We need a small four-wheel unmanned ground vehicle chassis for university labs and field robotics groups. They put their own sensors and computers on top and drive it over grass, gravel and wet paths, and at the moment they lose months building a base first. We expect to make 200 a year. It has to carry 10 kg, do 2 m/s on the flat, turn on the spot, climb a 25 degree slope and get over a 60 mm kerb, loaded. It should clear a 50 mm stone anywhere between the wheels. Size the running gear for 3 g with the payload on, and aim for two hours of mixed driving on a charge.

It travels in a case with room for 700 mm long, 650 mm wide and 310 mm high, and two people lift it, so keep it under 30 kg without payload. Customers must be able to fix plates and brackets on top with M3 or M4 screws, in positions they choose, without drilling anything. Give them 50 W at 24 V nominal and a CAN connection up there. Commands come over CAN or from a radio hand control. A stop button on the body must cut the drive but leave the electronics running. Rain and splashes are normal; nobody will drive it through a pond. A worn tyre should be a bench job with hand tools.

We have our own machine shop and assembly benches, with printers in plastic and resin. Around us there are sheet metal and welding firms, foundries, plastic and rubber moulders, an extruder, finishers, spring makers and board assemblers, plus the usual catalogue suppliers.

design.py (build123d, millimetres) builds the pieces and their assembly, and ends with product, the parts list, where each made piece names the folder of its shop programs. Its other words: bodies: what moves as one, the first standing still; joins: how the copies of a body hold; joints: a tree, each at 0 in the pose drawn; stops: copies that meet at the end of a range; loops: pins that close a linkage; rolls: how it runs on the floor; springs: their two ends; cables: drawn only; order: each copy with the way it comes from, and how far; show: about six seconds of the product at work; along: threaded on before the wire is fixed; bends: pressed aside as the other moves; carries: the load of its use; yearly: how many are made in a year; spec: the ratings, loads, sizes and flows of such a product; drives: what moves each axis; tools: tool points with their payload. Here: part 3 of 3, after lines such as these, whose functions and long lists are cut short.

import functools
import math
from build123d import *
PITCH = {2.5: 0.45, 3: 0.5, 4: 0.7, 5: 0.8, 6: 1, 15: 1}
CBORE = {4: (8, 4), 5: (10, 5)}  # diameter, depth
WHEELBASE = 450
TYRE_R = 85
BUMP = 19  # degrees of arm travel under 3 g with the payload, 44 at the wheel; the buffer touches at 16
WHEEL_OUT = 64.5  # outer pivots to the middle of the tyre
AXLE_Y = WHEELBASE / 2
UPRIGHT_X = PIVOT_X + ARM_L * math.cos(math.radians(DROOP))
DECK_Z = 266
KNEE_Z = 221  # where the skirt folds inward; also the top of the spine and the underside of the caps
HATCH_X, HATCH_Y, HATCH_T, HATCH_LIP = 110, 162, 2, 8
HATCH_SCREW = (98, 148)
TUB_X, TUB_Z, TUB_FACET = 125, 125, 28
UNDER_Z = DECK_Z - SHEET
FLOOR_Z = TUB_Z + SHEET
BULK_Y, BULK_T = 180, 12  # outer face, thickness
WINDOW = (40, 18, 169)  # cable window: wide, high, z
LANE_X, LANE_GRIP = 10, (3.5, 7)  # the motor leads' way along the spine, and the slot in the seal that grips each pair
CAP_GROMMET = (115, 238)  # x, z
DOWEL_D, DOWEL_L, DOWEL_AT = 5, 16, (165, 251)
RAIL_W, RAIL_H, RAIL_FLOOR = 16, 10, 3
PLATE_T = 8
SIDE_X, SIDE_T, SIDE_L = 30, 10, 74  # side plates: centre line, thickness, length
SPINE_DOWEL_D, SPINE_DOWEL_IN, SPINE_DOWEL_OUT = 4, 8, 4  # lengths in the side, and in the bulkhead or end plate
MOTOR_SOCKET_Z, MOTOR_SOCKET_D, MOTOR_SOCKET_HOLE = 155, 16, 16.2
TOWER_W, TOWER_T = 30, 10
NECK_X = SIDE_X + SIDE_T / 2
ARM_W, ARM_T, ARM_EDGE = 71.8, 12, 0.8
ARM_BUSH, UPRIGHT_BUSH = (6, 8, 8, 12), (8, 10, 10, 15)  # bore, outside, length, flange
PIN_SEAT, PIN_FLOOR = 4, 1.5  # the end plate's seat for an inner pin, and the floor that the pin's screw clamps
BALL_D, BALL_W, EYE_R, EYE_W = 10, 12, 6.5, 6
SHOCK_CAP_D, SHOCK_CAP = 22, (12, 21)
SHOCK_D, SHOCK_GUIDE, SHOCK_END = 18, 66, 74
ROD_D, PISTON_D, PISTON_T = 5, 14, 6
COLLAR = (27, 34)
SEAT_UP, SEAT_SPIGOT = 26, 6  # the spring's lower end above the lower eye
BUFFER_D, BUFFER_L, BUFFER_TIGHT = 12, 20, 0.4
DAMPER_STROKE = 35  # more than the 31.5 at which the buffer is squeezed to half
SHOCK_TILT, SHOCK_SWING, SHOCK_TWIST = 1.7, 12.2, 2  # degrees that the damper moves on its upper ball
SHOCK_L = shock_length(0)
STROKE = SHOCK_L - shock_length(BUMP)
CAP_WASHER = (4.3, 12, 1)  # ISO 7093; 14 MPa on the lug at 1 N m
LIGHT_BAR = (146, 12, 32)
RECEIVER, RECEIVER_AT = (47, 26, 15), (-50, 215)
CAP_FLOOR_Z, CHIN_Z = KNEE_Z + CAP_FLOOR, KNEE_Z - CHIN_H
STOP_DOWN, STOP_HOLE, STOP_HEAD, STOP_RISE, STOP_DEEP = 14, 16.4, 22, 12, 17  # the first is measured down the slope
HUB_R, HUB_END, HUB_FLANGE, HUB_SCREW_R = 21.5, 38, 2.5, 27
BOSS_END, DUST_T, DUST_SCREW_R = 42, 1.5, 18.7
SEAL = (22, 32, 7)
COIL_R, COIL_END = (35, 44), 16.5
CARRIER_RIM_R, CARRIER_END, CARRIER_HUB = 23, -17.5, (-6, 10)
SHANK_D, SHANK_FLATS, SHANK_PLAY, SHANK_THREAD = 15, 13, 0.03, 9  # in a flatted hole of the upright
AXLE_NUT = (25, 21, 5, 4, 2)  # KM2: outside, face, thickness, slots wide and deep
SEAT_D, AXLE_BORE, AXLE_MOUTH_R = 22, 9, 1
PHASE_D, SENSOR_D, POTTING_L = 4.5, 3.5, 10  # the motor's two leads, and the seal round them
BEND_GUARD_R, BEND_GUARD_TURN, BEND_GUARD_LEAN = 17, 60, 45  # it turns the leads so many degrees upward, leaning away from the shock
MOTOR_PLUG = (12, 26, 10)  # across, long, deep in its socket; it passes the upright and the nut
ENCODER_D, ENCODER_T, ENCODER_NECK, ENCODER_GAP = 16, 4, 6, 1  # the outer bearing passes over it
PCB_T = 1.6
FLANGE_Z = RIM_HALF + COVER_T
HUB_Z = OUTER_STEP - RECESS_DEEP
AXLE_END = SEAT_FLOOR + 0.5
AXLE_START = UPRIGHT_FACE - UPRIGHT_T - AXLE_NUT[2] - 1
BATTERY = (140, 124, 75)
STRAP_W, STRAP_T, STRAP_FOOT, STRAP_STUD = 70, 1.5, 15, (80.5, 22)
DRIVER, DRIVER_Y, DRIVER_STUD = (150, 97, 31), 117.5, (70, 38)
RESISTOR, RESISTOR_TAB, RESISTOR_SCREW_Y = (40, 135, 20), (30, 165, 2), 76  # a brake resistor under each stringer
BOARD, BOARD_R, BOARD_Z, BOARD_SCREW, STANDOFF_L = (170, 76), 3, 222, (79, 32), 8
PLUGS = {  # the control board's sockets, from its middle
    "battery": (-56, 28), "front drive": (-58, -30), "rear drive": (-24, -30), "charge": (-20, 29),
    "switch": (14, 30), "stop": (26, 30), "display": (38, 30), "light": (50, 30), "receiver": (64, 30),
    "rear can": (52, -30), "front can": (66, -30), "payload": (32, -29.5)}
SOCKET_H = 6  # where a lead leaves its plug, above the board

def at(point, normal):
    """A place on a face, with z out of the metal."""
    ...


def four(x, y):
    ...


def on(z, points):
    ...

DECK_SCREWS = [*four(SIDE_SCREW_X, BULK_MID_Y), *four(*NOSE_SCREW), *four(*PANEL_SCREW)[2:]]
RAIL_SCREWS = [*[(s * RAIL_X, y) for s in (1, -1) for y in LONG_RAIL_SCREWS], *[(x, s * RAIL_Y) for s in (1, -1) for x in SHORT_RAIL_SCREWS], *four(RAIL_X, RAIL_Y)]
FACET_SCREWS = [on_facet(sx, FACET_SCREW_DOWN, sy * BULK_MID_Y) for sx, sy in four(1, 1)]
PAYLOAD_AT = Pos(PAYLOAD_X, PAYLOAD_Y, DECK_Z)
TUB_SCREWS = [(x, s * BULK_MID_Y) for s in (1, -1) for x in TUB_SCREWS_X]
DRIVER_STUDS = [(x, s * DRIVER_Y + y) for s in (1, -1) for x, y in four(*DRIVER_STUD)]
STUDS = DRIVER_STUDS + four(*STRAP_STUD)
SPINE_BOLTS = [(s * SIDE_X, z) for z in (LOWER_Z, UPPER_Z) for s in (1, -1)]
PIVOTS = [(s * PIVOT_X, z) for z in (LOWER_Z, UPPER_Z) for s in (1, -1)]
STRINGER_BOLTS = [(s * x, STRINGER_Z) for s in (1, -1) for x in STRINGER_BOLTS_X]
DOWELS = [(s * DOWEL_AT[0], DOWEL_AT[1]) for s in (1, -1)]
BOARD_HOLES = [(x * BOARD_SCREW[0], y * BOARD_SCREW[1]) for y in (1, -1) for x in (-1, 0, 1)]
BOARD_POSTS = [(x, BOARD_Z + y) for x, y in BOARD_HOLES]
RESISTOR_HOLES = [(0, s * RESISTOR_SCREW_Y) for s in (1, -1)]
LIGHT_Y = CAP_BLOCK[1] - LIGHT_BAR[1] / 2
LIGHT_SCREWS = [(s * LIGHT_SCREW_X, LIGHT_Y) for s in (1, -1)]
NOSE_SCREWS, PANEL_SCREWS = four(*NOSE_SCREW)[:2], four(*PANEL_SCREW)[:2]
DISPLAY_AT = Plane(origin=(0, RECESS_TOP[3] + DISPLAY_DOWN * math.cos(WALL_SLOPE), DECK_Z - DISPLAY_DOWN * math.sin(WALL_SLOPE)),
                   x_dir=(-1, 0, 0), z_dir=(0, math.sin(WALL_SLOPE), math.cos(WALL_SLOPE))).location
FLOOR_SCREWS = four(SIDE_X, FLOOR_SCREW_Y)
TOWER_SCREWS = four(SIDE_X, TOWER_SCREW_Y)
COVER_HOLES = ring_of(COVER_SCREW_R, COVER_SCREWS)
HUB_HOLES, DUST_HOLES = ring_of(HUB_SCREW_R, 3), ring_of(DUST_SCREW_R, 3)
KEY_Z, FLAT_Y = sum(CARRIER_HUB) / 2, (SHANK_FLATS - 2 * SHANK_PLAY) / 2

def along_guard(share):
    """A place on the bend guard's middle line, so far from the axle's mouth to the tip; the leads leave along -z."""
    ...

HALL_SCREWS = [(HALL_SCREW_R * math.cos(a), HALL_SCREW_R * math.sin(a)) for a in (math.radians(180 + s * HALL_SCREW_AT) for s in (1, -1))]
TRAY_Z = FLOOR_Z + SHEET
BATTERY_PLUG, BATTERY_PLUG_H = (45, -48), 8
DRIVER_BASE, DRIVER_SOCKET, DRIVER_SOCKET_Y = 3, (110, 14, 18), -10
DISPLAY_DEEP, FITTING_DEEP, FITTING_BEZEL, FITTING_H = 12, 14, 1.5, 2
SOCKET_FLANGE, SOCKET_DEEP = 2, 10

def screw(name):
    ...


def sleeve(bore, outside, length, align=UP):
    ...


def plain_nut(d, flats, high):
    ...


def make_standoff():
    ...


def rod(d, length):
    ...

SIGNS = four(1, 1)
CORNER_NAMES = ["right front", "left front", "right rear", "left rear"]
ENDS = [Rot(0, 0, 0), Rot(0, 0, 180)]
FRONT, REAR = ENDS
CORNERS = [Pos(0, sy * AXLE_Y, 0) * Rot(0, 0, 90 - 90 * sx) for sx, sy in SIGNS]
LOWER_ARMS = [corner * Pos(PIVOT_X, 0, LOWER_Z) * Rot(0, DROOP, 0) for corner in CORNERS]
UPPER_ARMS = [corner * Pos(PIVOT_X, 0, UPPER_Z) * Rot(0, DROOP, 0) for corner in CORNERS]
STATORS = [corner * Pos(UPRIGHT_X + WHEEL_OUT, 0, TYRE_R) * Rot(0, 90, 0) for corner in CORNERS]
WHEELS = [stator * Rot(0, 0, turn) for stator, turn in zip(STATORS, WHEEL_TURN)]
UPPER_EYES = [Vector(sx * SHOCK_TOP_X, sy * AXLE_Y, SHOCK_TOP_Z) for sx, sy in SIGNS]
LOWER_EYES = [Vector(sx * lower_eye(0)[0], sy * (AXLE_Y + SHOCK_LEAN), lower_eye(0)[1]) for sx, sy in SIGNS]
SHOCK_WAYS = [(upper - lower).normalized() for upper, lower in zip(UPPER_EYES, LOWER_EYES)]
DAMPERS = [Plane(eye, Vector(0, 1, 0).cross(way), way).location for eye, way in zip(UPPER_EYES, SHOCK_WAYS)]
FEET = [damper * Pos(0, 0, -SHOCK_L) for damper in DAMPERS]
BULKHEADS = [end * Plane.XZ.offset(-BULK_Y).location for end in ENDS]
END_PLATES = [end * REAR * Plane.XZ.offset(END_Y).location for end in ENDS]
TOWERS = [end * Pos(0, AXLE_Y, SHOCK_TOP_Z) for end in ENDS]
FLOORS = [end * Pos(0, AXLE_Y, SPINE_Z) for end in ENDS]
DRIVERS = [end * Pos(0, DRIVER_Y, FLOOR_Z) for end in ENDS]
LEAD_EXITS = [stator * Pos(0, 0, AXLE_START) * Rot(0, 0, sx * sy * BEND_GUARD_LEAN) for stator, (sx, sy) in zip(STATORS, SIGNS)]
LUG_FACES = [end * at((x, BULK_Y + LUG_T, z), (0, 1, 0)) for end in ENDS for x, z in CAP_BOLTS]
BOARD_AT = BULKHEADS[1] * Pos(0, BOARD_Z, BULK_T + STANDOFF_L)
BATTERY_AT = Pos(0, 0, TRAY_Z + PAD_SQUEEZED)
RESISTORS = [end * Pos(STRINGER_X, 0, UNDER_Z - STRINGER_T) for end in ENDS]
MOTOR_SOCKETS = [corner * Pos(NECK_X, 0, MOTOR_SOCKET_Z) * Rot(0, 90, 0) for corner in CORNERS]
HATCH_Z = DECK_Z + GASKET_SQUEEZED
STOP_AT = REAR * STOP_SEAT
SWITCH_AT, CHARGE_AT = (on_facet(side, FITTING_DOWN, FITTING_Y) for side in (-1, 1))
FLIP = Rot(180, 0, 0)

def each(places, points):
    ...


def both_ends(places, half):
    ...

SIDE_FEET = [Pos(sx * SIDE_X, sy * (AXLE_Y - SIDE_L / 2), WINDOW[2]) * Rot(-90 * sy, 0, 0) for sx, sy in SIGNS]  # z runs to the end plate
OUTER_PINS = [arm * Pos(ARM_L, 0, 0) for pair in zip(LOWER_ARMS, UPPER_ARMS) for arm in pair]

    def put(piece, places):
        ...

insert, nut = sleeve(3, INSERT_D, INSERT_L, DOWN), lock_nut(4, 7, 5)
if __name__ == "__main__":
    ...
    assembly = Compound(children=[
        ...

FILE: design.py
        *put(make_standoff(), each(BULKHEADS[1:], on(BULK_T, BOARD_POSTS))),  # Standoff
        *put(rod(DOWEL_D, DOWEL_L), each(BULKHEADS, on(-DOWEL_L / 2, DOWELS))),  # Dowel
        *put(rod(SPINE_DOWEL_D, SPINE_DOWEL_OUT + PLATE_T + SPINE_DOWEL_IN), each(SIDE_FEET, [(0, 0, -PLATE_T - SPINE_DOWEL_OUT)])),  # Root dowel
        *put(rod(SPINE_DOWEL_D, SPINE_DOWEL_IN + SPINE_DOWEL_OUT), each(SIDE_FEET, [(0, 0, SIDE_L - SPINE_DOWEL_IN)])),  # End dowel
        *put(rod(4, 12), each([FRONT], on(TUB_Z, STUDS))),  # Stud
        *put(nut, each([FRONT], on(FLOOR_Z + DRIVER_BASE, DRIVER_STUDS) + on(TRAY_Z + STRAP_T, four(*STRAP_STUD)))),  # Stud nut
        *put(insert, each(ENDS, on(UNDER_Z, NOSE_SCREWS)) + each([FRONT], on(CAP_FLOOR_Z, LIGHT_SCREWS))),  # Cap insert
        *put(insert, each([REAR], on(UNDER_Z, PANEL_SCREWS)) + [p * FLIP for p in each([REAR], on(CAP_FLOOR_Z, PANEL_SCREWS))]),  # Panel insert
        *put(sleeve(*CAP_WASHER), LUG_FACES),  # Cap washer
        *put(screw("ISO7380 M4x16"), each(LUG_FACES, [(0, 0, CAP_WASHER[2])])),  # Cap screw
        *put(screw("ISO7380 M4x10"), [p * FLIP for p in each(RESISTORS, on(-RESISTOR_TAB[2], RESISTOR_HOLES))]),  # Resistor screw
        *put(screw("ISO7380 M3x8"), each([FRONT], on(DECK_Z, DECK_SCREWS))),  # Deck screw
        *put(screw("ISO7380 M3x8"), FACET_SCREWS),  # Skirt screw
        *put(screw("ISO4762 M3x12"), each([FRONT], on(DECK_Z + RAIL_FLOOR, RAIL_SCREWS))),  # Rail screw
        *put(screw("ISO4762 M4x16"), each([FRONT], on(HATCH_Z + HATCH_T, four(*HATCH_SCREW)))),  # Hatch screw
        *put(screw("ISO7380 M4x10"), [Pos(x, y, TUB_Z) * FLIP for x, y in TUB_SCREWS]),  # Tub screw
        *put(screw("ISO4762 M5x20"), [p * FLIP for p in each(BULKHEADS, on(0, STRINGER_BOLTS))]),  # Stringer screw
        *put(screw("ISO4762 M5x25"), each(BULKHEADS, on(BULK_T - CBORE[5][1], SPINE_BOLTS))),  # Spine screw
        *put(screw("ISO4762 M5x12"), each(END_PLATES, on(PLATE_T - CBORE[5][1], SPINE_BOLTS))),  # End plate screw
        *put(screw("ISO7380 M4x10"), each(END_PLATES, on(PIN_SEAT + PIN_FLOOR, PIVOTS))),  # End pin screw
        *put(screw("ISO7380 M5x20"), both_ends(OUTER_PINS, ARM_W / 2)),  # Outer pin screw
        *put(screw("ISO4762 M4x16"), each(TOWERS, on(TOWER_T / 2 - CBORE[4][1], TOWER_SCREWS))),  # Tower screw
        *put(screw("ISO7380 M3x8"), [p * FLIP for p in each(FLOORS, on(0, FLOOR_SCREWS))]),  # Floor screw
        *put(screw("ISO7380 M5x30"), [at(eye + (0, sy * TOWER_W / 2, 0), (0, sy, 0)) for eye, (_, sy) in zip(UPPER_EYES, SIGNS)]),  # Upper eye screw
        *put(screw("ISO7380 M5x30"), [at((eye.X, sy * (AXLE_Y + ARM_W / 2), eye.Z), (0, sy, 0)) for eye, (_, sy) in zip(LOWER_EYES, SIGNS)]),  # Lower eye screw
        *put(plain_nut(5, 8, 4.7), [at(eye - (0, sy * BALL_W / 2, 0), (0, -sy, 0)) for eye, (_, sy) in zip(LOWER_EYES, SIGNS)]),  # Lower eye nut
        *put(screw("ISO4026 M6x12"), both_ends(each(CORNERS, [(UPRIGHT_X, 0, TYRE_R)]), FLAT_Y + 12)),  # Axle set screw
        *put(screw("ISO7380 M4x10"), each(WHEELS, on(FLANGE_Z, COVER_HOLES))),  # Outer cover screw
        *put(screw("ISO7380 M4x10"), [p * FLIP for p in each(WHEELS, on(-FLANGE_Z, COVER_HOLES))]),  # Inner cover screw
        *put(screw("ISO7380 M3x8"), each(WHEELS, on(HUB_Z + HUB_FLANGE, HUB_HOLES))),  # Hub cap screw
        *put(screw("ISO7380 M2.5x6"), [p * FLIP for p in each(WHEELS, on(-BOSS_END - DUST_T, DUST_HOLES))]),  # Dust ring screw
        *put(screw("ISO7380 M3x8"), [p * FLIP for p in each(STATORS, on(CARRIER_END - PCB_T, HALL_SCREWS))]),  # Hall board screw
        *put(screw("ISO7380 M3x6"), each([BOARD_AT], on(PCB_T, BOARD_HOLES))),  # Board screw
        *put(screw("ISO7380 M3x8"), each([FRONT], on(CAP_FLOOR_Z + 3, LIGHT_SCREWS))),  # Light screw
        *put(screw("ISO10642 M3x10"), [p * FLIP for p in each([REAR], on(KNEE_Z, PANEL_SCREWS))]),  # Panel screw
    ])


def copies(name, count, start=0):
    return [f"{name}-{start + k + 1}" for k in range(count)]


def made(name, material, finish, **more):
    return {name: {"folder": name.lower().replace(" ", "_"), "material": material, "finish": finish, **more}}


def standard(size, finish, *names):
    return {name: {"bought": size, "finish": finish} for name in names}


def unit(name, bought, material, finish, grams, **more):
    return {name: {"bought": bought, "material": material, "finish": finish, "grams": grams, **more}}


def thread(male, d, pitch, start, end):
    return {"male": male, "d": d, "pitch": pitch, "from": [0, 0, start], "to": [0, 0, end]}


DARK = "blackened stainless steel"
PLATE, FOLDING, BLACK, WHITE = "aluminium 6061-T6", "aluminium 5052-H32", "#161618 anodised aluminium", "white paint"
DAMPER = f"oil damper {SHOCK_L:.1f} between ball eyes, stroke {DAMPER_STROKE}, threaded body {SHOCK_D}"
FOOT = "ball eye with spring seat for that damper, M5"
STATOR = "wound stator of an outer-rotor hub motor, 100 x 24, 27 slots, with keyway and three seats for Hall latches, 24 V, 5 N m at 225 rpm, 12 N m peak"
STOP = "emergency stop button 16 mm, fluted red 22 mm head, twist release, 1 NC"
BUSH = "flanged plain bush {} x {} x {}, flange {}, plastic"
CONNECTOR = "keyed push-in motor connector, 3 x 20 A and 7 x 1 A, IP67: moulded plug 12 mm and M16 panel socket with potted leads"
PIECES = {
    **made("Deck", FOLDING, WHITE), **made("Hatch", FOLDING, WHITE),
    **made("Tub", FOLDING, "black paint"), **made("Spine floor", FOLDING, BLACK), **made("Dust ring", FOLDING, BLACK),
    **made("Battery strap", FOLDING, "aluminium"), **made("Battery tray", FOLDING, "aluminium"),
    **made("Battery pad", "foam", "black foam"), **made("Hatch gasket", "foam", "black foam"), **made("Window seal", "foam", "black foam"),
    **{k: v for name in ("Bulkhead", "Rail corner", "Root plate", "End plate", "Spine side", "Shock tower", "Lower arm", "Upper arm", "Upright",
                         "Outer cover", "Inner cover", "Hub cap") for k, v in made(name, PLATE, BLACK).items()},
    **made("Stringer", PLATE, "aluminium"), **made("Rim", PLATE, "aluminium"), **made("Stator carrier", PLATE, "aluminium"),
    **made("Long rail", "aluminium 6063-T6", BLACK), **made("Short rail", "aluminium 6063-T6", BLACK),
    **made("Front cap", "ABS", "black paint"), **made("Rear cap", "ABS", "black paint"), **made("Control panel", "PA12", "#f2c200 plastic"),
    **made("Inner pin", "stainless steel 420", "stainless steel"), **made("Outer pin", "stainless steel 420", "stainless steel"),
    **made("Axle", "stainless steel 420", DARK, threads=[thread(True, SHANK_D, PITCH[SHANK_D], AXLE_START, AXLE_START + SHANK_THREAD)]),
    **made("Seal sleeve", "stainless steel 420", DARK),
    **made("Spring", "spring steel", "black paint"), **made("Tyre", "rubber NR", "black rubber"),
    **made("Hall board", "FR4", "green"), **made("Control board", "FR4", "green"),
    **unit("Damper body", DAMPER, "aluminium", "chrome", 48, threads=[thread(True, SHOCK_D, 1, -SHOCK_CAP[1], -SHOCK_CAP[1] - 24)]),
    **unit("Damper rod", DAMPER, "steel", "chrome", 14, threads=[thread(True, ROD_D, 0.8, SEAT_UP - 10, SEAT_UP + SEAT_SPIGOT)]),
    **unit("Upper eye ball", DAMPER, "steel", "bright steel", 3),
    **unit("Damper foot", FOOT, "aluminium", "#1560c8 anodised aluminium", 15, threads=[thread(False, ROD_D, 0.8, SEAT_UP + SEAT_SPIGOT, SEAT_UP - 10)]),
    **unit("Lower eye ball", FOOT, "steel", "bright steel", 3),
    **unit("Preload collar", "preload collar for that damper, M18 x 1", "aluminium", "#c8381e anodised aluminium", 5, threads=[thread(False, SHOCK_D, 1, -COLLAR[0], -COLLAR[1] - 3)]),
    **unit("Bump buffer", f"bump stop for a {ROD_D} mm damper rod, {BUFFER_D} x {BUFFER_L}", "rubber", "black rubber", 2.2),
    **unit("Arm bush", BUSH.format(*ARM_BUSH), "filled pa6 with solid lubricant", "dark grey plastic", 0.35),
    **unit("Upright bush", BUSH.format(*UPRIGHT_BUSH), "filled pa6 with solid lubricant", "dark grey plastic", 0.55),
    **unit("Stator stack", STATOR, "laminated silicon steel", "steel", 530), **unit("Stator windings", STATOR, "copper", "copper", 340),
    **unit("Magnet ring", "rotor ring of that hub motor, 112 x 26, 30 poles", "steel ring with neodymium magnets", "nickel", 355),
    **unit("Encoder head", "on-axis magnetic encoder head 16 mm, 4096 counts, 5 V, with JST SH socket", "potted board", "black plastic", 2),
    **unit("Encoder magnet", "neodymium encoder magnet 6 x 3, diametrically magnetised", "neodymium", "nickel", 0.64),
    **unit("Hall latch", "Hall latch DRV5013AG, TO-92S, legs formed", "epoxy with tinned copper legs", "black plastic", 0.1),
    **unit("Shaft seal", "rotary shaft seal {} x {} x {}, type A, nbr".format(*SEAL), "rubber", "black rubber", 7),
    **unit("Lead seal", "neutral-cure silicone sealant", "silicone", "black rubber", 0.4),
    **unit("Wave washer", "wave spring washer 22 x 17.2 x 0.3, 1.6 free, 100 N at 0.8", "spring steel", "bright steel", 0.35, flexible=True),
    **unit("Bend guard", f"angled bend guard of the motor's moulded lead, {BEND_GUARD_TURN} degrees, for a {AXLE_BORE} mm bore", "rubber", "black rubber", 1.2),
    **unit("Axle nut", "slotted shaft nut DIN 981 KM2, M15 x 1", "stainless steel", DARK, 10, threads=[thread(False, SHANK_D, PITCH[SHANK_D], 0, AXLE_NUT[2])]),
    **unit("Key", "parallel key DIN6885 A 6 x 6 x 14, steel C45", "steel C45", "bright steel", 3.6),
    **unit("Carrier circlip", "shaft circlip DIN 471 22 x 1.2, groove 21 x 1.3", "spring steel", "blackened spring steel", 1.5, flexible=True),
    **unit("Battery", "lithium-ion battery pack 7s4p, 25.2 V 12.8 Ah, cased, with 40 A protection board and thermistor", "lithium-ion cells", "#2a4f9a plastic", 2400),
    **unit("Motor driver", "two-channel brushless servo driver 24 V, 15 A a channel, 30 A peak, supply current limits set to 14 A in and 7.5 A out, CAN, "
           "with inrush limiter, power-off brake and brake chopper", "aluminium", "dark grey paint", 450),
    **unit("Brake resistor", "brake resistor 4 ohm 100 W, aluminium case 165 x 40 x 20", "aluminium", "aluminium", 210),
    **unit("Radio receiver", "radio control receiver 2.4 GHz, SBUS, 5 V", "ABS", "black plastic", 15),
    **unit("Light bar", "LED light bar 24 V 3 W with opal lens", "PC", "white plastic", 45),
    **unit("Display", "battery gauge display 24 V, snap-in 42 x 11", "ABS", "light grey plastic", 8),
    **unit("Stop button", STOP, "pa6", "#c8141e plastic", 14, threads=[thread(True, 16, 1, -0.5, -9)]),
    **unit("Stop button nut", STOP, "pa6", "grey plastic", 1.5, threads=[thread(False, 16, 1, 0, -4)]),
    **unit("Power switch", "round latching push switch, snap-in, hole 20, 6 A", "pa6", "black plastic", 6),
    **unit("Charge socket", "keyed 2-pole panel socket, female, sealed, snap-in, hole 20, 8 A", "pa6", "black plastic", 8),
    **unit("Payload socket", "keyed 4-pole panel socket, female, IP67 when capped or plugged, snap-in, hole 16, 8 A", "pa6", "black plastic", 6),
    **unit("Socket cap", "sealing cap for those sockets, tethered", "rubber", "black rubber", 0.5),
    **unit("Motor socket", CONNECTOR, "pa6", "black plastic", 6, threads=[thread(True, MOTOR_SOCKET_D, 1, -0.5, -SOCKET_DEEP)]),
    **unit("Motor socket nut", CONNECTOR, "pa6", "black plastic", 1.5, threads=[thread(False, MOTOR_SOCKET_D, 1, 0, -4)]),
    **unit("Motor plug", CONNECTOR, "pa6", "black plastic", 6),
    **unit("Hatch spacer", "self-clinching spacer 9 x 2 for M4, unthreaded, knurled shank for a 6 mm hole", "stainless steel", "stainless steel", 1),
    **unit("Grommet", "split rubber grommet for a 16 mm hole, bore 8, 2 mm panel", "rubber", "black rubber", 1.8, flexible=True),
    **unit("Cap washer", "large or penny washer ISO7093 M4, 12 x 1, captive on its screw", "stainless steel", DARK, 0.8),
    **unit("Standoff", "hexagon standoff M3 x 8, male-female, 5.5 across flats, brass", "brass", "brass", 1.7,
           threads=[thread(True, 3, 0.5, 0, -6), thread(False, 3, 0.5, STANDOFF_L, STANDOFF_L - 6)]),
    **standard("BEARING 6003", "steel", "Bearing inner ring", "Bearing outer ring"),
    **standard("ISO2338 4x20", "steel", "Root dowel"), **standard("ISO2338 4x12", "steel", "End dowel"), **standard("ISO2338 3x8", "steel", "Stator pin"),
    **standard("ISO2338 5x16", "steel", "Dowel"), **standard("STUD M4x12", "zinc steel", "Stud"), **standard("INSERT M3x4", "brass", "Cap insert", "Panel insert"),
    **standard("ISO10511 M4", "zinc steel", "Stud nut"), **standard("ISO4032 M5", "zinc steel", "Lower eye nut"),
    **standard("ISO7380 M3x8", DARK, "Deck screw", "Skirt screw", "Floor screw", "Light screw"),
    **standard("ISO7380 M3x8", "stainless steel", "Hub cap screw", "Hall board screw"), **standard("ISO7380 M3x6", "stainless steel", "Board screw"),
    **standard("ISO7380 M4x10", DARK, "Tub screw", "End pin screw", "Resistor screw"), **standard("ISO7380 M5x20", DARK, "Outer pin screw"),
    **standard("ISO7380 M4x10", "stainless steel", "Outer cover screw", "Inner cover screw"),
    **standard("ISO7380 M5x30", DARK, "Upper eye screw", "Lower eye screw"),
    **standard("ISO7380 M2.5x6", DARK, "Dust ring screw"),
    **standard("ISO4762 M3x12", DARK, "Rail screw"), **standard("ISO7380 M4x16", DARK, "Cap screw"),
    **standard("ISO4762 M4x16", DARK, "Tower screw", "Hatch screw"), **standard("ISO4762 M5x12", DARK, "End plate screw"),
    **standard("ISO4762 M5x20", DARK, "Stringer screw"), **standard("ISO4762 M5x25", DARK, "Spine screw"),
    **standard("ISO4026 M6x12", DARK, "Axle set screw"), **standard("ISO10642 M3x10", DARK, "Panel screw")}


def point(place, *local):
    return list((place * Pos(*local)).position)


def way(place, *local):
    return list((place * Pos(*local)).position - place.position)


def step(names, come, travel):
    return {"put": names, "from": list(come), "travel": travel}


def group(name, first, *steps):
    return {"group": name, "steps": [{"put": first}, *steps]}


X, Y, Z = Vector(1, 0, 0), Vector(0, 1, 0), Vector(0, 0, 1)
bodies, joints, loops, stops, springs, joins, drives, cables = {"frame": ["Tub-1"]}, [], [], [], [], [], [], []
bench, arms_on, shocks_on, eyes_on = [], [], [], []  # the corners' parts of the order

for k, (corner, (sx, sy)) in enumerate(zip(CORNER_NAMES, SIGNS)):
    def one(name):
        return f"{name}-{k + 1}"

    def some(name, count):
        return copies(name, count, k * count)

    lower, upper, upright, damper, piston, wheel = (f"{corner} {name}" for name in ("lower arm", "upper arm", "upright", "damper", "damper rod", "wheel"))
    inner_rings, outer_rings = some("Bearing inner ring", 2), some("Bearing outer ring", 2)
    arm_bushes, upright_bushes, pin_screws = some("Arm bush", 4), some("Upright bush", 4), some("Outer pin screw", 4)
    outer_pins, set_screws, latches = some("Outer pin", 2), some("Axle set screw", 2), some("Hall latch", 3)
    bodies[lower] = [*map(one, ("Lower arm", "Lower eye ball", "Lower eye screw", "Lower eye nut")), outer_pins[0], *arm_bushes[:2], *pin_screws[:2]]
    bodies[upper] = [one("Upper arm"), outer_pins[1], *arm_bushes[2:], *pin_screws[2:]]
    bodies[upright] = [*map(one, ("Upright", "Axle", "Lead seal", "Stator carrier", "Stator stack", "Stator windings", "Hall board", "Encoder head", "Key", "Carrier circlip",
                                  "Stator pin", "Wave washer", "Seal sleeve", "Bend guard", "Axle nut")), *upright_bushes, *set_screws, *inner_rings, *latches, *some("Hall board screw", 2)]
    bodies[damper] = [*map(one, ("Damper body", "Preload collar"))]
    bodies[piston] = [*map(one, ("Damper rod", "Damper foot", "Bump buffer", "Spring"))]
    bodies[wheel] = [*map(one, ("Rim", "Magnet ring", "Tyre", "Outer cover", "Inner cover", "Hub cap", "Dust ring", "Shaft seal", "Encoder magnet")), *outer_rings,
                     *some("Outer cover screw", 6), *some("Inner cover screw", 6), *some("Hub cap screw", 3), *some("Dust ring screw", 3)]

    lift, shock = [0, -sx, 0], SHOCK_WAYS[k]
    joints += [
        {"name": lower, "type": "hinge", "on": "frame", "moves": lower, "at": point(LOWER_ARMS[k]), "axis": lift, "range": [0, BUMP], "holds_by": "load"},
        {"name": upright, "type": "hinge", "on": lower, "moves": upright, "at": point(OUTER_PINS[2 * k]), "axis": lift, "range": [-BUMP, 0], "holds_by": "load"},
        {"name": upper, "type": "hinge", "on": "frame", "moves": upper, "at": point(UPPER_ARMS[k]), "axis": lift, "range": [0, BUMP], "holds_by": "load"},
        {"name": damper, "type": "ball", "on": "frame", "moves": damper, "at": list(UPPER_EYES[k]), "axis": list(shock),
         "range": {"tilt": sorted((0, -sy * SHOCK_TILT)), "lean": sorted((0, sx * SHOCK_SWING)), "turn": [-SHOCK_TWIST, SHOCK_TWIST]}},
        {"name": piston, "type": "slide", "on": damper, "moves": piston, "at": list(LOWER_EYES[k]), "axis": list(shock), "range": [0, STROKE]},
        {"name": wheel, "type": "hinge", "on": upright, "moves": wheel, "at": point(STATORS[k]), "axis": [-1, 0, 0]}]
    loops += [{"between": [upper, upright], "at": point(OUTER_PINS[2 * k + 1]), "axis": lift},
              {"between": [piston, lower], "type": "ball", "at": list(LOWER_EYES[k]), "axis": lift}]
    stops += [{"joint": lower, "at": 0, "between": [one("Damper rod"), one("Damper body")]},
              {"joint": lower, "at": BUMP, "between": [one("Bump buffer"), one("Damper body")]}]
    springs += [{"copy": one("Spring"), "from": [piston, point(FEET[k], 0, 0, SEAT_UP)], "to": [damper, point(DAMPERS[k], 0, 0, -COLLAR[1])]}]
    drives += [{"joint": wheel, "by": [one("Stator stack"), one("Magnet ring")], "rated": 5, "peak": 12, "speed": 1350}]
    joins += [*[[bush, one("Lower arm"), "press"] for bush in arm_bushes[:2]], *[[bush, one("Upper arm"), "press"] for bush in arm_bushes[2:]],
              *[[bush, one("Upright"), "press"] for bush in upright_bushes], [inner_rings[0], one("Axle"), "press"],
              [outer_rings[0], one("Inner cover"), "press"], [outer_rings[1], one("Outer cover"), "press"], [one("Shaft seal"), one("Inner cover"), "press"],
              [one("Stator stack"), one("Stator carrier"), "glue"], [one("Magnet ring"), one("Rim"), "glue"], [one("Tyre"), one("Rim"), "press"],
              [one("Encoder magnet"), one("Hub cap"), "glue"], [one("Encoder head"), one("Axle"), "glue"], [one("Bump buffer"), one("Damper rod"), "press"],
              [one("Lead seal"), one("Axle"), "glue"], [one("Stator pin"), one("Stator carrier"), "press"], *[[latch, one("Hall board"), "solder"] for latch in latches],
              [one("Bend guard"), one("Axle"), "glue"], [one("Root dowel"), one("Spine side"), "press"], [one("End dowel"), one("Spine side"), "press"]]

    out, end, side = sx * X, sy * Y, sx * Y
    bench += [
        group(f"{corner} stator", [one("Stator carrier")], step([one("Stator pin")], Z, 10), step([one("Stator stack"), one("Stator windings")], out, 40)),
        group(f"{corner} Hall board", [one("Hall board")], step(latches, out, 6)),
        group(f"{corner} inner cover", [one("Inner cover")], step([inner_rings[0], outer_rings[0]], out, 25)),
        group(f"{corner} outer cover", [one("Outer cover")], step([inner_rings[1], outer_rings[1]], -out, 15)),
        group(f"{corner} rim", [one("Rim")], step([one("Magnet ring")], out, 35), step([one("Tyre")], out, 45)),
        group(f"{corner} hub cap", [one("Hub cap")], step([one("Encoder magnet")], -out, 10)),
        group(f"{corner} motor", [one("Axle")], step([one("Key")], -Z, 15), step([f"@{corner} stator"], out, 50), step([one("Carrier circlip")], out, 20),
              step([f"@{corner} Hall board"], -out, 70), step(some("Hall board screw", 2), -out, 15), step([one("Encoder head")], out, 20),
              step([f"@{corner} inner cover"], -out, 75), step([one("Shaft seal")], -out, 50), step([one("Dust ring")], -out, 45),
              step(some("Dust ring screw", 3), -out, 10), step([f"@{corner} rim"], out, 50), step(some("Inner cover screw", 6), -out, 15),
              step([one("Wave washer")], out, 20), step([f"@{corner} outer cover"], out, 20), step(some("Outer cover screw", 6), out, 15),
              step([f"@{corner} hub cap"], out, 15), step(some("Hub cap screw", 3), out, 15), step([one("Seal sleeve")], -out, 50)),
        group(lower, [one("Lower arm")], step(arm_bushes[:1], side, 10), step(arm_bushes[1:2], -side, 10)),
        group(upper, [one("Upper arm")], step(arm_bushes[2:3], side, 10), step(arm_bushes[3:], -side, 10)),
        group(upright, [one("Upright")], step(upright_bushes[::2], side, 12), step(upright_bushes[1::2], -side, 12), step(outer_pins, end, 50),
              step([f"@{corner} motor"], out, 30), step([one("Axle nut")], -out, 10), step(set_screws[:1], side, 20), step(set_screws[1:], -side, 20),
              {"put": [one("Lead seal")], "in_place": "poured"}, step([one("Bend guard")], -out, 8)),
        group(f"{corner} spine side", [one("Spine side")], step([one("Root dowel")], -end, 12), step([one("End dowel")], end, 12),
              step([one("Motor socket")], out, 15), step([one("Motor socket nut")], -out, 15)),
        group(f"{corner} shock", [one("Damper body"), one("Damper rod"), one("Upper eye ball")], step([one("Preload collar")], -shock, 110),
              step([one("Bump buffer")], -shock, 35), step([one("Spring")], -shock, 100), step([one("Damper foot"), one("Lower eye ball")], -shock, 25))]
    arms_on += [step([f"@{lower}"], end, 85), step([f"@{upper}"], end, 85)]
    shocks_on += [step([f"@{upright}"], out, 30), step(pin_screws[::2], side, 25), step(pin_screws[1::2], -side, 25),
                  step([f"@{corner} shock"], shock, 150), step([one("Lower eye screw")], end, 35),
                  {"put": [one("Lower eye nut")], "path": [list(-14 * end), list(-40 * Z)]}]
    eyes_on += [step([one("Upper eye screw")], end, 35), {"put": [one("Motor plug")], "path": [list(28 * out), list(90 * end)]}]

spine_on, plates_on, towers_on, cap_screws_in = [], [], [], []  # the two ends' parts of the order
for e, (name, out) in enumerate((("front", Y), ("rear", -Y))):
    def one(piece):
        return f"{piece}-{e + 1}"

    def some(piece, count):
        return copies(piece, count, e * count)

    joins += [*[[dowel, one("Bulkhead"), "press"] for dowel in some("Dowel", 2)], [one("Grommet"), one("Bulkhead"), "snap"],
              *[[pin, one("Root plate"), "press"] for pin in some("Inner pin", 4)],
              *[[insert, f"{name.capitalize()} cap-1", "press"] for insert in some("Cap insert", 2)],
              *[[half, one("Bulkhead"), "glue"] for half in some("Window seal", 2)]]
    bench += [group(f"{name} root plate", [one("Root plate")], step(some("Inner pin", 4), out, 10)),
              group(f"{name} spine", [one("Bulkhead")], step(some("Dowel", 2), out, 12), step([one("Grommet")], -out, 15),
                    *[step([half], out, 10) for half in some("Window seal", 2)], step([f"@{name} root plate"], out, 10),
                    *[step([f"@{corner} spine side"], out, 100) for corner in CORNER_NAMES[2 * e:2 * e + 2]], step(some("Spine screw", 4), -out, 32),
                    step([one("Spine floor")], -Z, 10), step(some("Floor screw", 4), -Z, 12)),
              group(f"{name} stringer", [one("Stringer")], step([one("Brake resistor")], -Z, 10), step(some("Resistor screw", 2), -Z, 15)),
              *[group(bolt, [bolt], step([washer], -out, 20)) for bolt, washer in zip(some("Cap screw", 2), some("Cap washer", 2))]]
    spine_on += [step([f"@{name} spine"], out, 20)]
    plates_on += [step([one("End plate")], out, 12), step(some("End plate screw", 4), out, 20), step(some("End pin screw", 4), out, 15)]
    cap_screws_in += [{"put": [f"@{bolt}"], "path": [list(17 * out), list(-15 * Z)]} for bolt in some("Cap screw", 2)]
    towers_on += [step([one("Shock tower")], Z, 20), step(some("Tower screw", 4), Z, 22)]

joins += [*[[stud, "Tub-1", "press"] for stud in copies("Stud", 12)], *[[insert, "Front cap-1", "press"] for insert in copies("Cap insert", 2, 4)],
          *[[insert, "Control panel-1", "press"] for insert in copies("Panel insert", 4)],  # inserts are knurled and melted in, studs clinched
          ["Radio receiver-1", "Front cap-1", "glue"],  # by foam tape
          *[[pad, holder, "glue"] for pad, holder in zip(copies("Battery pad", 6), ["Battery tray-1"] * 2 + ["Battery strap-1"] * 2 + ["Battery tray-1"] * 2)],
          ["Display-1", "Control panel-1", "snap"], ["Power switch-1", "Deck-1", "snap"], ["Charge socket-1", "Deck-1", "snap"], ["Payload socket-1", "Deck-1", "snap"],
          ["Socket cap-1", "Charge socket-1", "press"], ["Socket cap-2", "Payload socket-1", "press"],
          ["Hatch gasket-1", "Deck-1", "glue"], *[[spacer, "Hatch-1", "press"] for spacer in copies("Hatch spacer", 4)]]

# Screws and plain nuts in metal go in with medium thread locker, the axle nuts at 25 N m. The cap screws, at 1 N m, and the screws in inserts
# have a nylon patch instead and go in dry, which keeps the caps from crazing. A motor's leads and the encoder's are drawn through the axle and
# plugged into the Hall board before that is screwed on. The leads of the motor sockets are laid between the halves of the window seal. The
# motors' covers, hub caps and seal sleeves are bedded on flange sealant; tub and skirts are sealed to the bulkheads and to each other, and the
# grommets to their leads and the payload socket to the deck; the sealant isn't drawn
order = [
    *bench,
    group("strap", ["Battery strap-1"], step(copies("Battery pad", 2, 2), -Z, 85)),
    group("tray", ["Battery tray-1"], step(copies("Battery pad", 2), Z, 40), step(["Battery pad-5"], -Y, 10), step(["Battery pad-6"], Y, 10)),
    group("hatch", ["Hatch-1"], step(copies("Hatch spacer", 4), -Z, 10)),
    group("panel", ["Control panel-1"], step(copies("Panel insert", 2), Z, 8), step(copies("Panel insert", 2, 2), -Z, 8),
          step(["Display-1"], way(REAR * DISPLAY_AT, 0, 0, 1), 20), step(["Stop button-1"], way(STOP_AT, 0, 0, 1), 30),
          step(["Stop button nut-1"], way(STOP_AT, 0, 0, -1), 20)),
    group("rear cap", ["Rear cap-1"], step(copies("Cap insert", 2, 2), Z, 8), step(["@panel"], Z, 45), step(copies("Panel screw", 2), -Z, 15)),
    group("front cap", ["Front cap-1"], step(copies("Cap insert", 2), Z, 8), step(copies("Cap insert", 2, 4), Z, 45),
          step(["Light bar-1"], Z, 45), step(copies("Light screw", 2), Z, 45), step(["Radio receiver-1"], Z, 45)),
    {"put": ["Tub-1"]}, step(copies("Stud", 12), -Z, 15), *spine_on, step(copies("Tub screw", 8), -Z, 15),
    step(["@front stringer"], Z, 40), step(["@rear stringer"], Z, 40), step(copies("Stringer screw", 4), Y, 25), step(copies("Stringer screw", 4, 4), -Y, 25),
    *arms_on, *plates_on, *shocks_on, *towers_on, *eyes_on,
    step(copies("Motor driver", 2), Z, 140), step(copies("Stud nut", 8), Z, 12), step(["@tray"], Z, 140),
    step(copies("Standoff", 6), Y, 12), step(["Control board-1"], Y, 10), {"put": copies("Board screw", 6), "path": [list(32 * Y), list(100 * Z)]},
    step(["@rear cap"], -Y, 110), *cap_screws_in[2:], step(["Deck-1"], Y, 600),
    step(["@front cap"], Y, 115), *cap_screws_in[:2], step(copies("Deck screw", 10), Z, 12),
    step(copies("Skirt screw", 4)[::2], X - Z, 12), step(copies("Skirt screw", 4)[1::2], -X - Z, 12),
    step(["Power switch-1"], -X - Z, 28), step(["Charge socket-1"], X - Z, 28), step(["Payload socket-1"], Z, 28),
    step(["Socket cap-1"], X - Z, 8), step(["Socket cap-2"], Z, 8),
    step(copies("Rail corner", 4), Z, 15), step(copies("Long rail", 2) + copies("Short rail", 2), Z, 15), step(copies("Rail screw", 14), Z, 22),
    step(["Battery-1"], Z, 155), step(["@strap"], Z, 155), step(copies("Stud nut", 4, 8), Z, 12),
    step(["Hatch gasket-1"], Z, 15), step(["@hatch"], Z, 15), step(copies("Hatch screw", 4), Z, 22)]


def run(place, *points, body="frame"):
    """Points of a cable, each a position and a heading as seen from that place."""
    return [[body, point(place, *p[:3]), list(Vector(way(place, *p[3:])).normalized())] for p in points]


def cable(d, colour, *runs):
    cables.append({"d": d, "finish": f"{colour} rubber", "through": [p for points in runs for p in points]})


def plug(name, aside=0):
    return run(BOARD_AT * Pos(*PLUGS[name]), (aside, 0, PCB_T, 0, 0, 1), (aside, 0, PCB_T + SOCKET_H, 0, 0, 1))


def through_grommet(bulkhead, x, y):
    return run(bulkhead * Pos(*CAP_GROMMET), (x, y, BULK_T + 5, 0, 0, -1), (x, y, -5, 0, 0, -1))


def to_front_cap(lane):
    """Forward beside the battery, across over the front driver, and through the bulkhead."""
    beside, across = [(lane - 105, y, 210, 0, 1, 0) for y in (-70, 60)], [(x, 105 - lane, 232, 1, 0, 0) for x in (-60, 70)]
    return run(FRONT, *beside, *across) + through_grommet(BULKHEADS[0], lane, 0)


# Rails
#   VBAT     21 to 29.4 V from the 7s4p pack by 2 x 4 mm2 and an XT60 (60 A): 31.3 A at most, under the pack's 40 A protection. Every branch
#            has its own fuse on the control board; a 33 V suppressor takes spikes
#   DRIVE    one for each axle: VBAT behind a 20 A blade fuse, a 30 A relay and an ideal diode; 2 x 2.5 mm2 and an XT60 to the driver, which
#            limits its supply current to 14 A (12 A at rated torque and top speed). The fuse clears at 27 A, under the contact's rating.
#            At 0.8 N m/A a motor carries 6.3 A at 5 N m, and 15 A at the 12 N m that this limit allows to about 80 rpm.
#   SYS      VBAT behind the power switch and a 2 A fuse: two 24 V relay coils of 40 mA, light bar 125 mA, gauge 10 mA
#   PAYLOAD  VBAT behind a 5 A blade fuse and a high-side switch that the controller works: 3 A
#   5 V      0.5 A converter on SYS, good for 72 V: CAN transceiver, receiver;  3.3 V from a regulator on 5 V: the controller
# Loads and inputs
#   Hub motors      one channel each of the front and rear driver (15 A, 30 A peak); 3 x 1 mm2 through the hollow axle, to a plug at the spine,
#                   and on from its socket. They brake electrically, and hold on a slope only while powered.
#   Brake resistors the chopper of each driver, from 30.5 V on; two leads. The ideal diodes let no braking current into the cells, so the resistors
#                   take it all: 230 W each at the driver's 7.5 A limit, of which a stop at rated torque needs 165, and 100 W for as long as a
#                   slope lasts. With the payload, 15 degrees at 2 m/s gives 70 W each; on 30 degrees the controller holds 1.4 m/s.
#   Hall latches    5 V and inputs of the same channel; seven cores beside the phases, from the Hall board
#   Encoders        the same seven cores; four run on from the Hall board through the axle to the head, with a plug at each end
#   Drivers         commanded over CAN, a twisted pair to each; each ends the bus with 120 ohm
#   Stop button     its closed contact feeds the coils of both relays, so it cuts DRIVE while the controller stays on; the drivers then short the
#                   phases; two leads. The controller reads the voltage behind each contact, and keeps the drivers off if one has welded.
#   Payload         PAYLOAD, ground and the CAN pair by four cores to the payload socket; a 32 V suppressor guards the pair at that plug of
#                   the board, and a second one between the drivers' plugs and the transceiver
#   Charge socket   4 A into VBAT through a 6.3 A fuse and a diode, which leaves its poles dead without a charger; two leads
#   Power switch, gauge, light bar (low-side switch), receiver (SBUS)   a plug each on the control board
POWER_D, LEAD_D, SIGNAL_D = 4, 1.6, 2.5
DRIVER_TOP = DRIVER[2] + DRIVER_SOCKET[2]
IN_MOTOR = {PHASE_D: [(COIL_R[0], 0, -15, -1, 0, 0), (15.5, 0, -11.5, -1, 0, 0), (SENSOR_D / 2, 0, -25.25, 0, 0, -1)],
            SENSOR_D: [(-18, -2.5, -10.5, 1, 0.25, 0), (-13, -1.3, -10.7, 1, 0.2, -0.1), (-PHASE_D / 2, 0, -22.5, 0, 0, -1)]}
ENCODER_LEAD = [(0, 0, AXLE_END - ENCODER_NECK, 0, 0, -1), (1.5, 1, -2, 0, 0, -1), (-6, 2.4, -10, -1, 0.1, -0.15), (-18, 4, -10.5, -1, 0.2, 0)]
for k, (corner, (sx, sy)) in enumerate(zip(CORNER_NAMES, SIGNS)):
    upright = f"{corner} upright"
    for d, up in ((PHASE_D, -SENSOR_D / 2), (SENSOR_D, PHASE_D / 2)):
        z, socket_y = WINDOW[2] + up, DRIVER_Y + DRIVER_SOCKET_Y + DRIVER_SOCKET[1] / 2
        low = MOTOR_SOCKET_Z + up
        in_guard = [p for share in (0, 1) for p in run(LEAD_EXITS[k] * along_guard(share), (-up, 0, 0, 0, 0, -1), body=upright)]
        cable(d, "black", run(STATORS[k], *IN_MOTOR[d], body=upright), in_guard,  # one free bow over the lower arm takes the whole stroke
              run(MOTOR_SOCKETS[k], (-up, 0, SOCKET_FLANGE + MOTOR_PLUG[1] - MOTOR_PLUG[2], 0, 0, -1)))
        cable(d, "black", run(FRONT, (sx * (NECK_X - SOCKET_DEEP), sy * AXLE_Y, low, -sx, 0, 0), (sx * LANE_X, sy * (AXLE_Y - 17), low + 4, 0, -sy, 0.45),
                              (sx * LANE_X, sy * (BULK_Y + PLATE_T), z, 0, -sy, 0), (sx * LANE_X, sy * socket_y, z, 0, -sy, 0)))
    cable(2, "grey", run(STATORS[k], *ENCODER_LEAD, body=upright))

for s, colour in ((1, "red"), (-1, "black")):
    pole, leg = 3.6 * s, s * 1.25
    cable(POWER_D, colour, run(BATTERY_AT * Pos(*BATTERY_PLUG, BATTERY[2] + BATTERY_PLUG_H), (-pole, 0, 0, 0, 0, 1), (4 - pole, -30, 30, 0.2, -1, 0)),
          run(BOARD_AT * Pos(*PLUGS["battery"]), (pole, 0, 20, 0, 0, -1), (pole, 0, PCB_T, 0, 0, -1)))
    cable(POWER_D, colour, plug("rear drive", -pole), run(DRIVERS[1], (PLUGS["rear drive"][0] - pole, DRIVER_SOCKET_Y, DRIVER_TOP, 0, 0, -1)))
    cable(POWER_D, colour, plug("front drive", -pole), run(FRONT, (100 + pole, -70, 195, 0, 1, 0), (100 + pole, 50, 195, 0, 1, 0)),
          run(DRIVERS[0], (62 + pole / 2, DRIVER_SOCKET_Y - 14 + pole, DRIVER_TOP + 20, -1, 0.8, 0), (45, DRIVER_SOCKET_Y + pole, DRIVER_TOP, 0, 0, -1)))
    cable(LEAD_D, colour, plug("charge", -leg), run(FRONT, (50, -128 - leg, 256, 1, 0, 0), (80, -128 - leg, 246, 1, 0, -0.2)),
          run(CHARGE_AT, (0, s * 3.5, -FITTING_DEEP - 25, 0, 0, 1), (0, s * 3.5, -FITTING_DEEP - 8, 0, 0, 1)))
    cable(LEAD_D, colour, plug("switch", -leg), run(FRONT, (-45, -105 + leg, 256, -1, 0, 0), (-80, -105 + leg, 246, -1, 0, -0.2)),
          run(SWITCH_AT, (0, s * 3.5, -FITTING_DEEP - 25, 0, 0, 1), (0, s * 3.5, -FITTING_DEEP - 8, 0, 0, 1)))
    cable(LEAD_D, colour, plug("stop", -leg), run(FRONT, (-75, -116, 246 + leg, -1, 0, 0)), through_grommet(BULKHEADS[1], 2, leg),
          run(REAR, (80, 232, 233 + leg, -1, 0.3, 0), (25, 240 + leg, 230, -1, 0.1, 0)), run(STOP_AT, (3 * s, 2 * s, 2 - STOP_DEEP, -1, 0, 0)))
    cable(LEAD_D, colour, plug("display", -leg), run(FRONT, (-75, -126, 243 + leg, -1, 0, 0)), through_grommet(BULKHEADS[1], -2, leg),
          run(REAR, (85, 198, 238 + leg, -1, 0, 0), (25, 196, 236 + leg, -1, 0, 0)), run(REAR * DISPLAY_AT, (2 * leg, 0, -DISPLAY_DEEP, 0, 0, 1)))
    for end, resistor, driver in zip(ENDS, RESISTORS, DRIVERS):
        cable(SIGNAL_D, colour, run(resistor, (2 * leg, RESISTOR[1] / 2, -13, 0, 1, 0)), run(end, (65, 118 + 2 * leg, 216, -1, 0, -0.3)),
              run(driver, (6, DRIVER_SOCKET_Y + 2 * leg, DRIVER_TOP, 0, 0, -1)))
    cable(LEAD_D, colour, plug("light", -leg), to_front_cap(1.5 + leg), run(FRONT, (60 + leg, LIGHT_Y - LIGHT_BAR[1] / 2, 238, 0, 1, 0)))

cable(SIGNAL_D, "grey", plug("rear can"), run(DRIVERS[1], (PLUGS["rear can"][0], DRIVER_SOCKET_Y, DRIVER_TOP, 0, 0, -1)))
cable(SIGNAL_D, "grey", plug("front can"), run(FRONT, (-100, -70, 195, 0, 1, 0), (-100, 50, 195, 0, 1, 0)),
      run(DRIVERS[0], (-62, DRIVER_SOCKET_Y - 14, DRIVER_TOP + 20, 1, 0.8, 0), (-45, DRIVER_SOCKET_Y, DRIVER_TOP, 0, 0, -1)))
cable(PHASE_D, "grey", plug("payload"), run(FRONT, (-15, -88, 196, 1, 0.6, 0), (60, -80, 203, 1, 0.1, 0.1), (115, -62, 212, 1, 0.4, 0)),
      run(PAYLOAD_AT, (0, 0, -FITTING_DEEP - 8, 0, 0, 1)))
cable(SIGNAL_D, "grey", plug("receiver"), to_front_cap(-2.5), run(FRONT, (80, 205, 236, -1, 0.2, 0), (RECEIVER_AT[0] + RECEIVER[0] / 2, RECEIVER_AT[1], 235, -1, 0, 0)))


def over_bump(end, start):
    return [{"move": {"roll": start + far, f"right {end} lower arm": lift, f"left {end} lower arm": lift}, "seconds": 0.6} for far, lift in ((100, BUMP), (200, 0))]


product = {
    "name": "Four-wheel skid-steer UGV chassis",
    "yearly": 200,
    "pieces": PIECES,
    "bodies": bodies,
    "joins": joins,
    "joints": joints,
    "loops": loops,
    "stops": stops,
    "springs": springs,
    "bends": [list(pair) for pair in zip(copies("Bump buffer", 4), copies("Damper body", 4))],
    "drives": drives,
    "cables": cables,
    "rolls": {"along": [0, 1, 0], "wheels": [[f"{corner} wheel", f"Tyre-{k + 1}"] for k, corner in enumerate(CORNER_NAMES)]},
    "tools": [{"on": "Long rail-1", "at": [0, 0, DECK_Z + RAIL_H], "payload_kg": 10}],
    "carries": [{"on": copies("Long rail", 2), "newtons": 100}],
    "order": order,
    "show": [{"move": {"roll": 100}, "seconds": 0.6}, *over_bump("front", 100), {"move": {"roll": 100 + WHEELBASE}, "seconds": 1},
             *over_bump("rear", 100 + WHEELBASE), {"move": {"roll": 0}, "seconds": 2}],
    "spec": {"size": [2 * (UPRIGHT_X + WHEEL_OUT + HUB_END), WHEELBASE + 2 * TYRE_R, DECK_Z + RAIL_H], "grams": 26300, "volts": 24}}
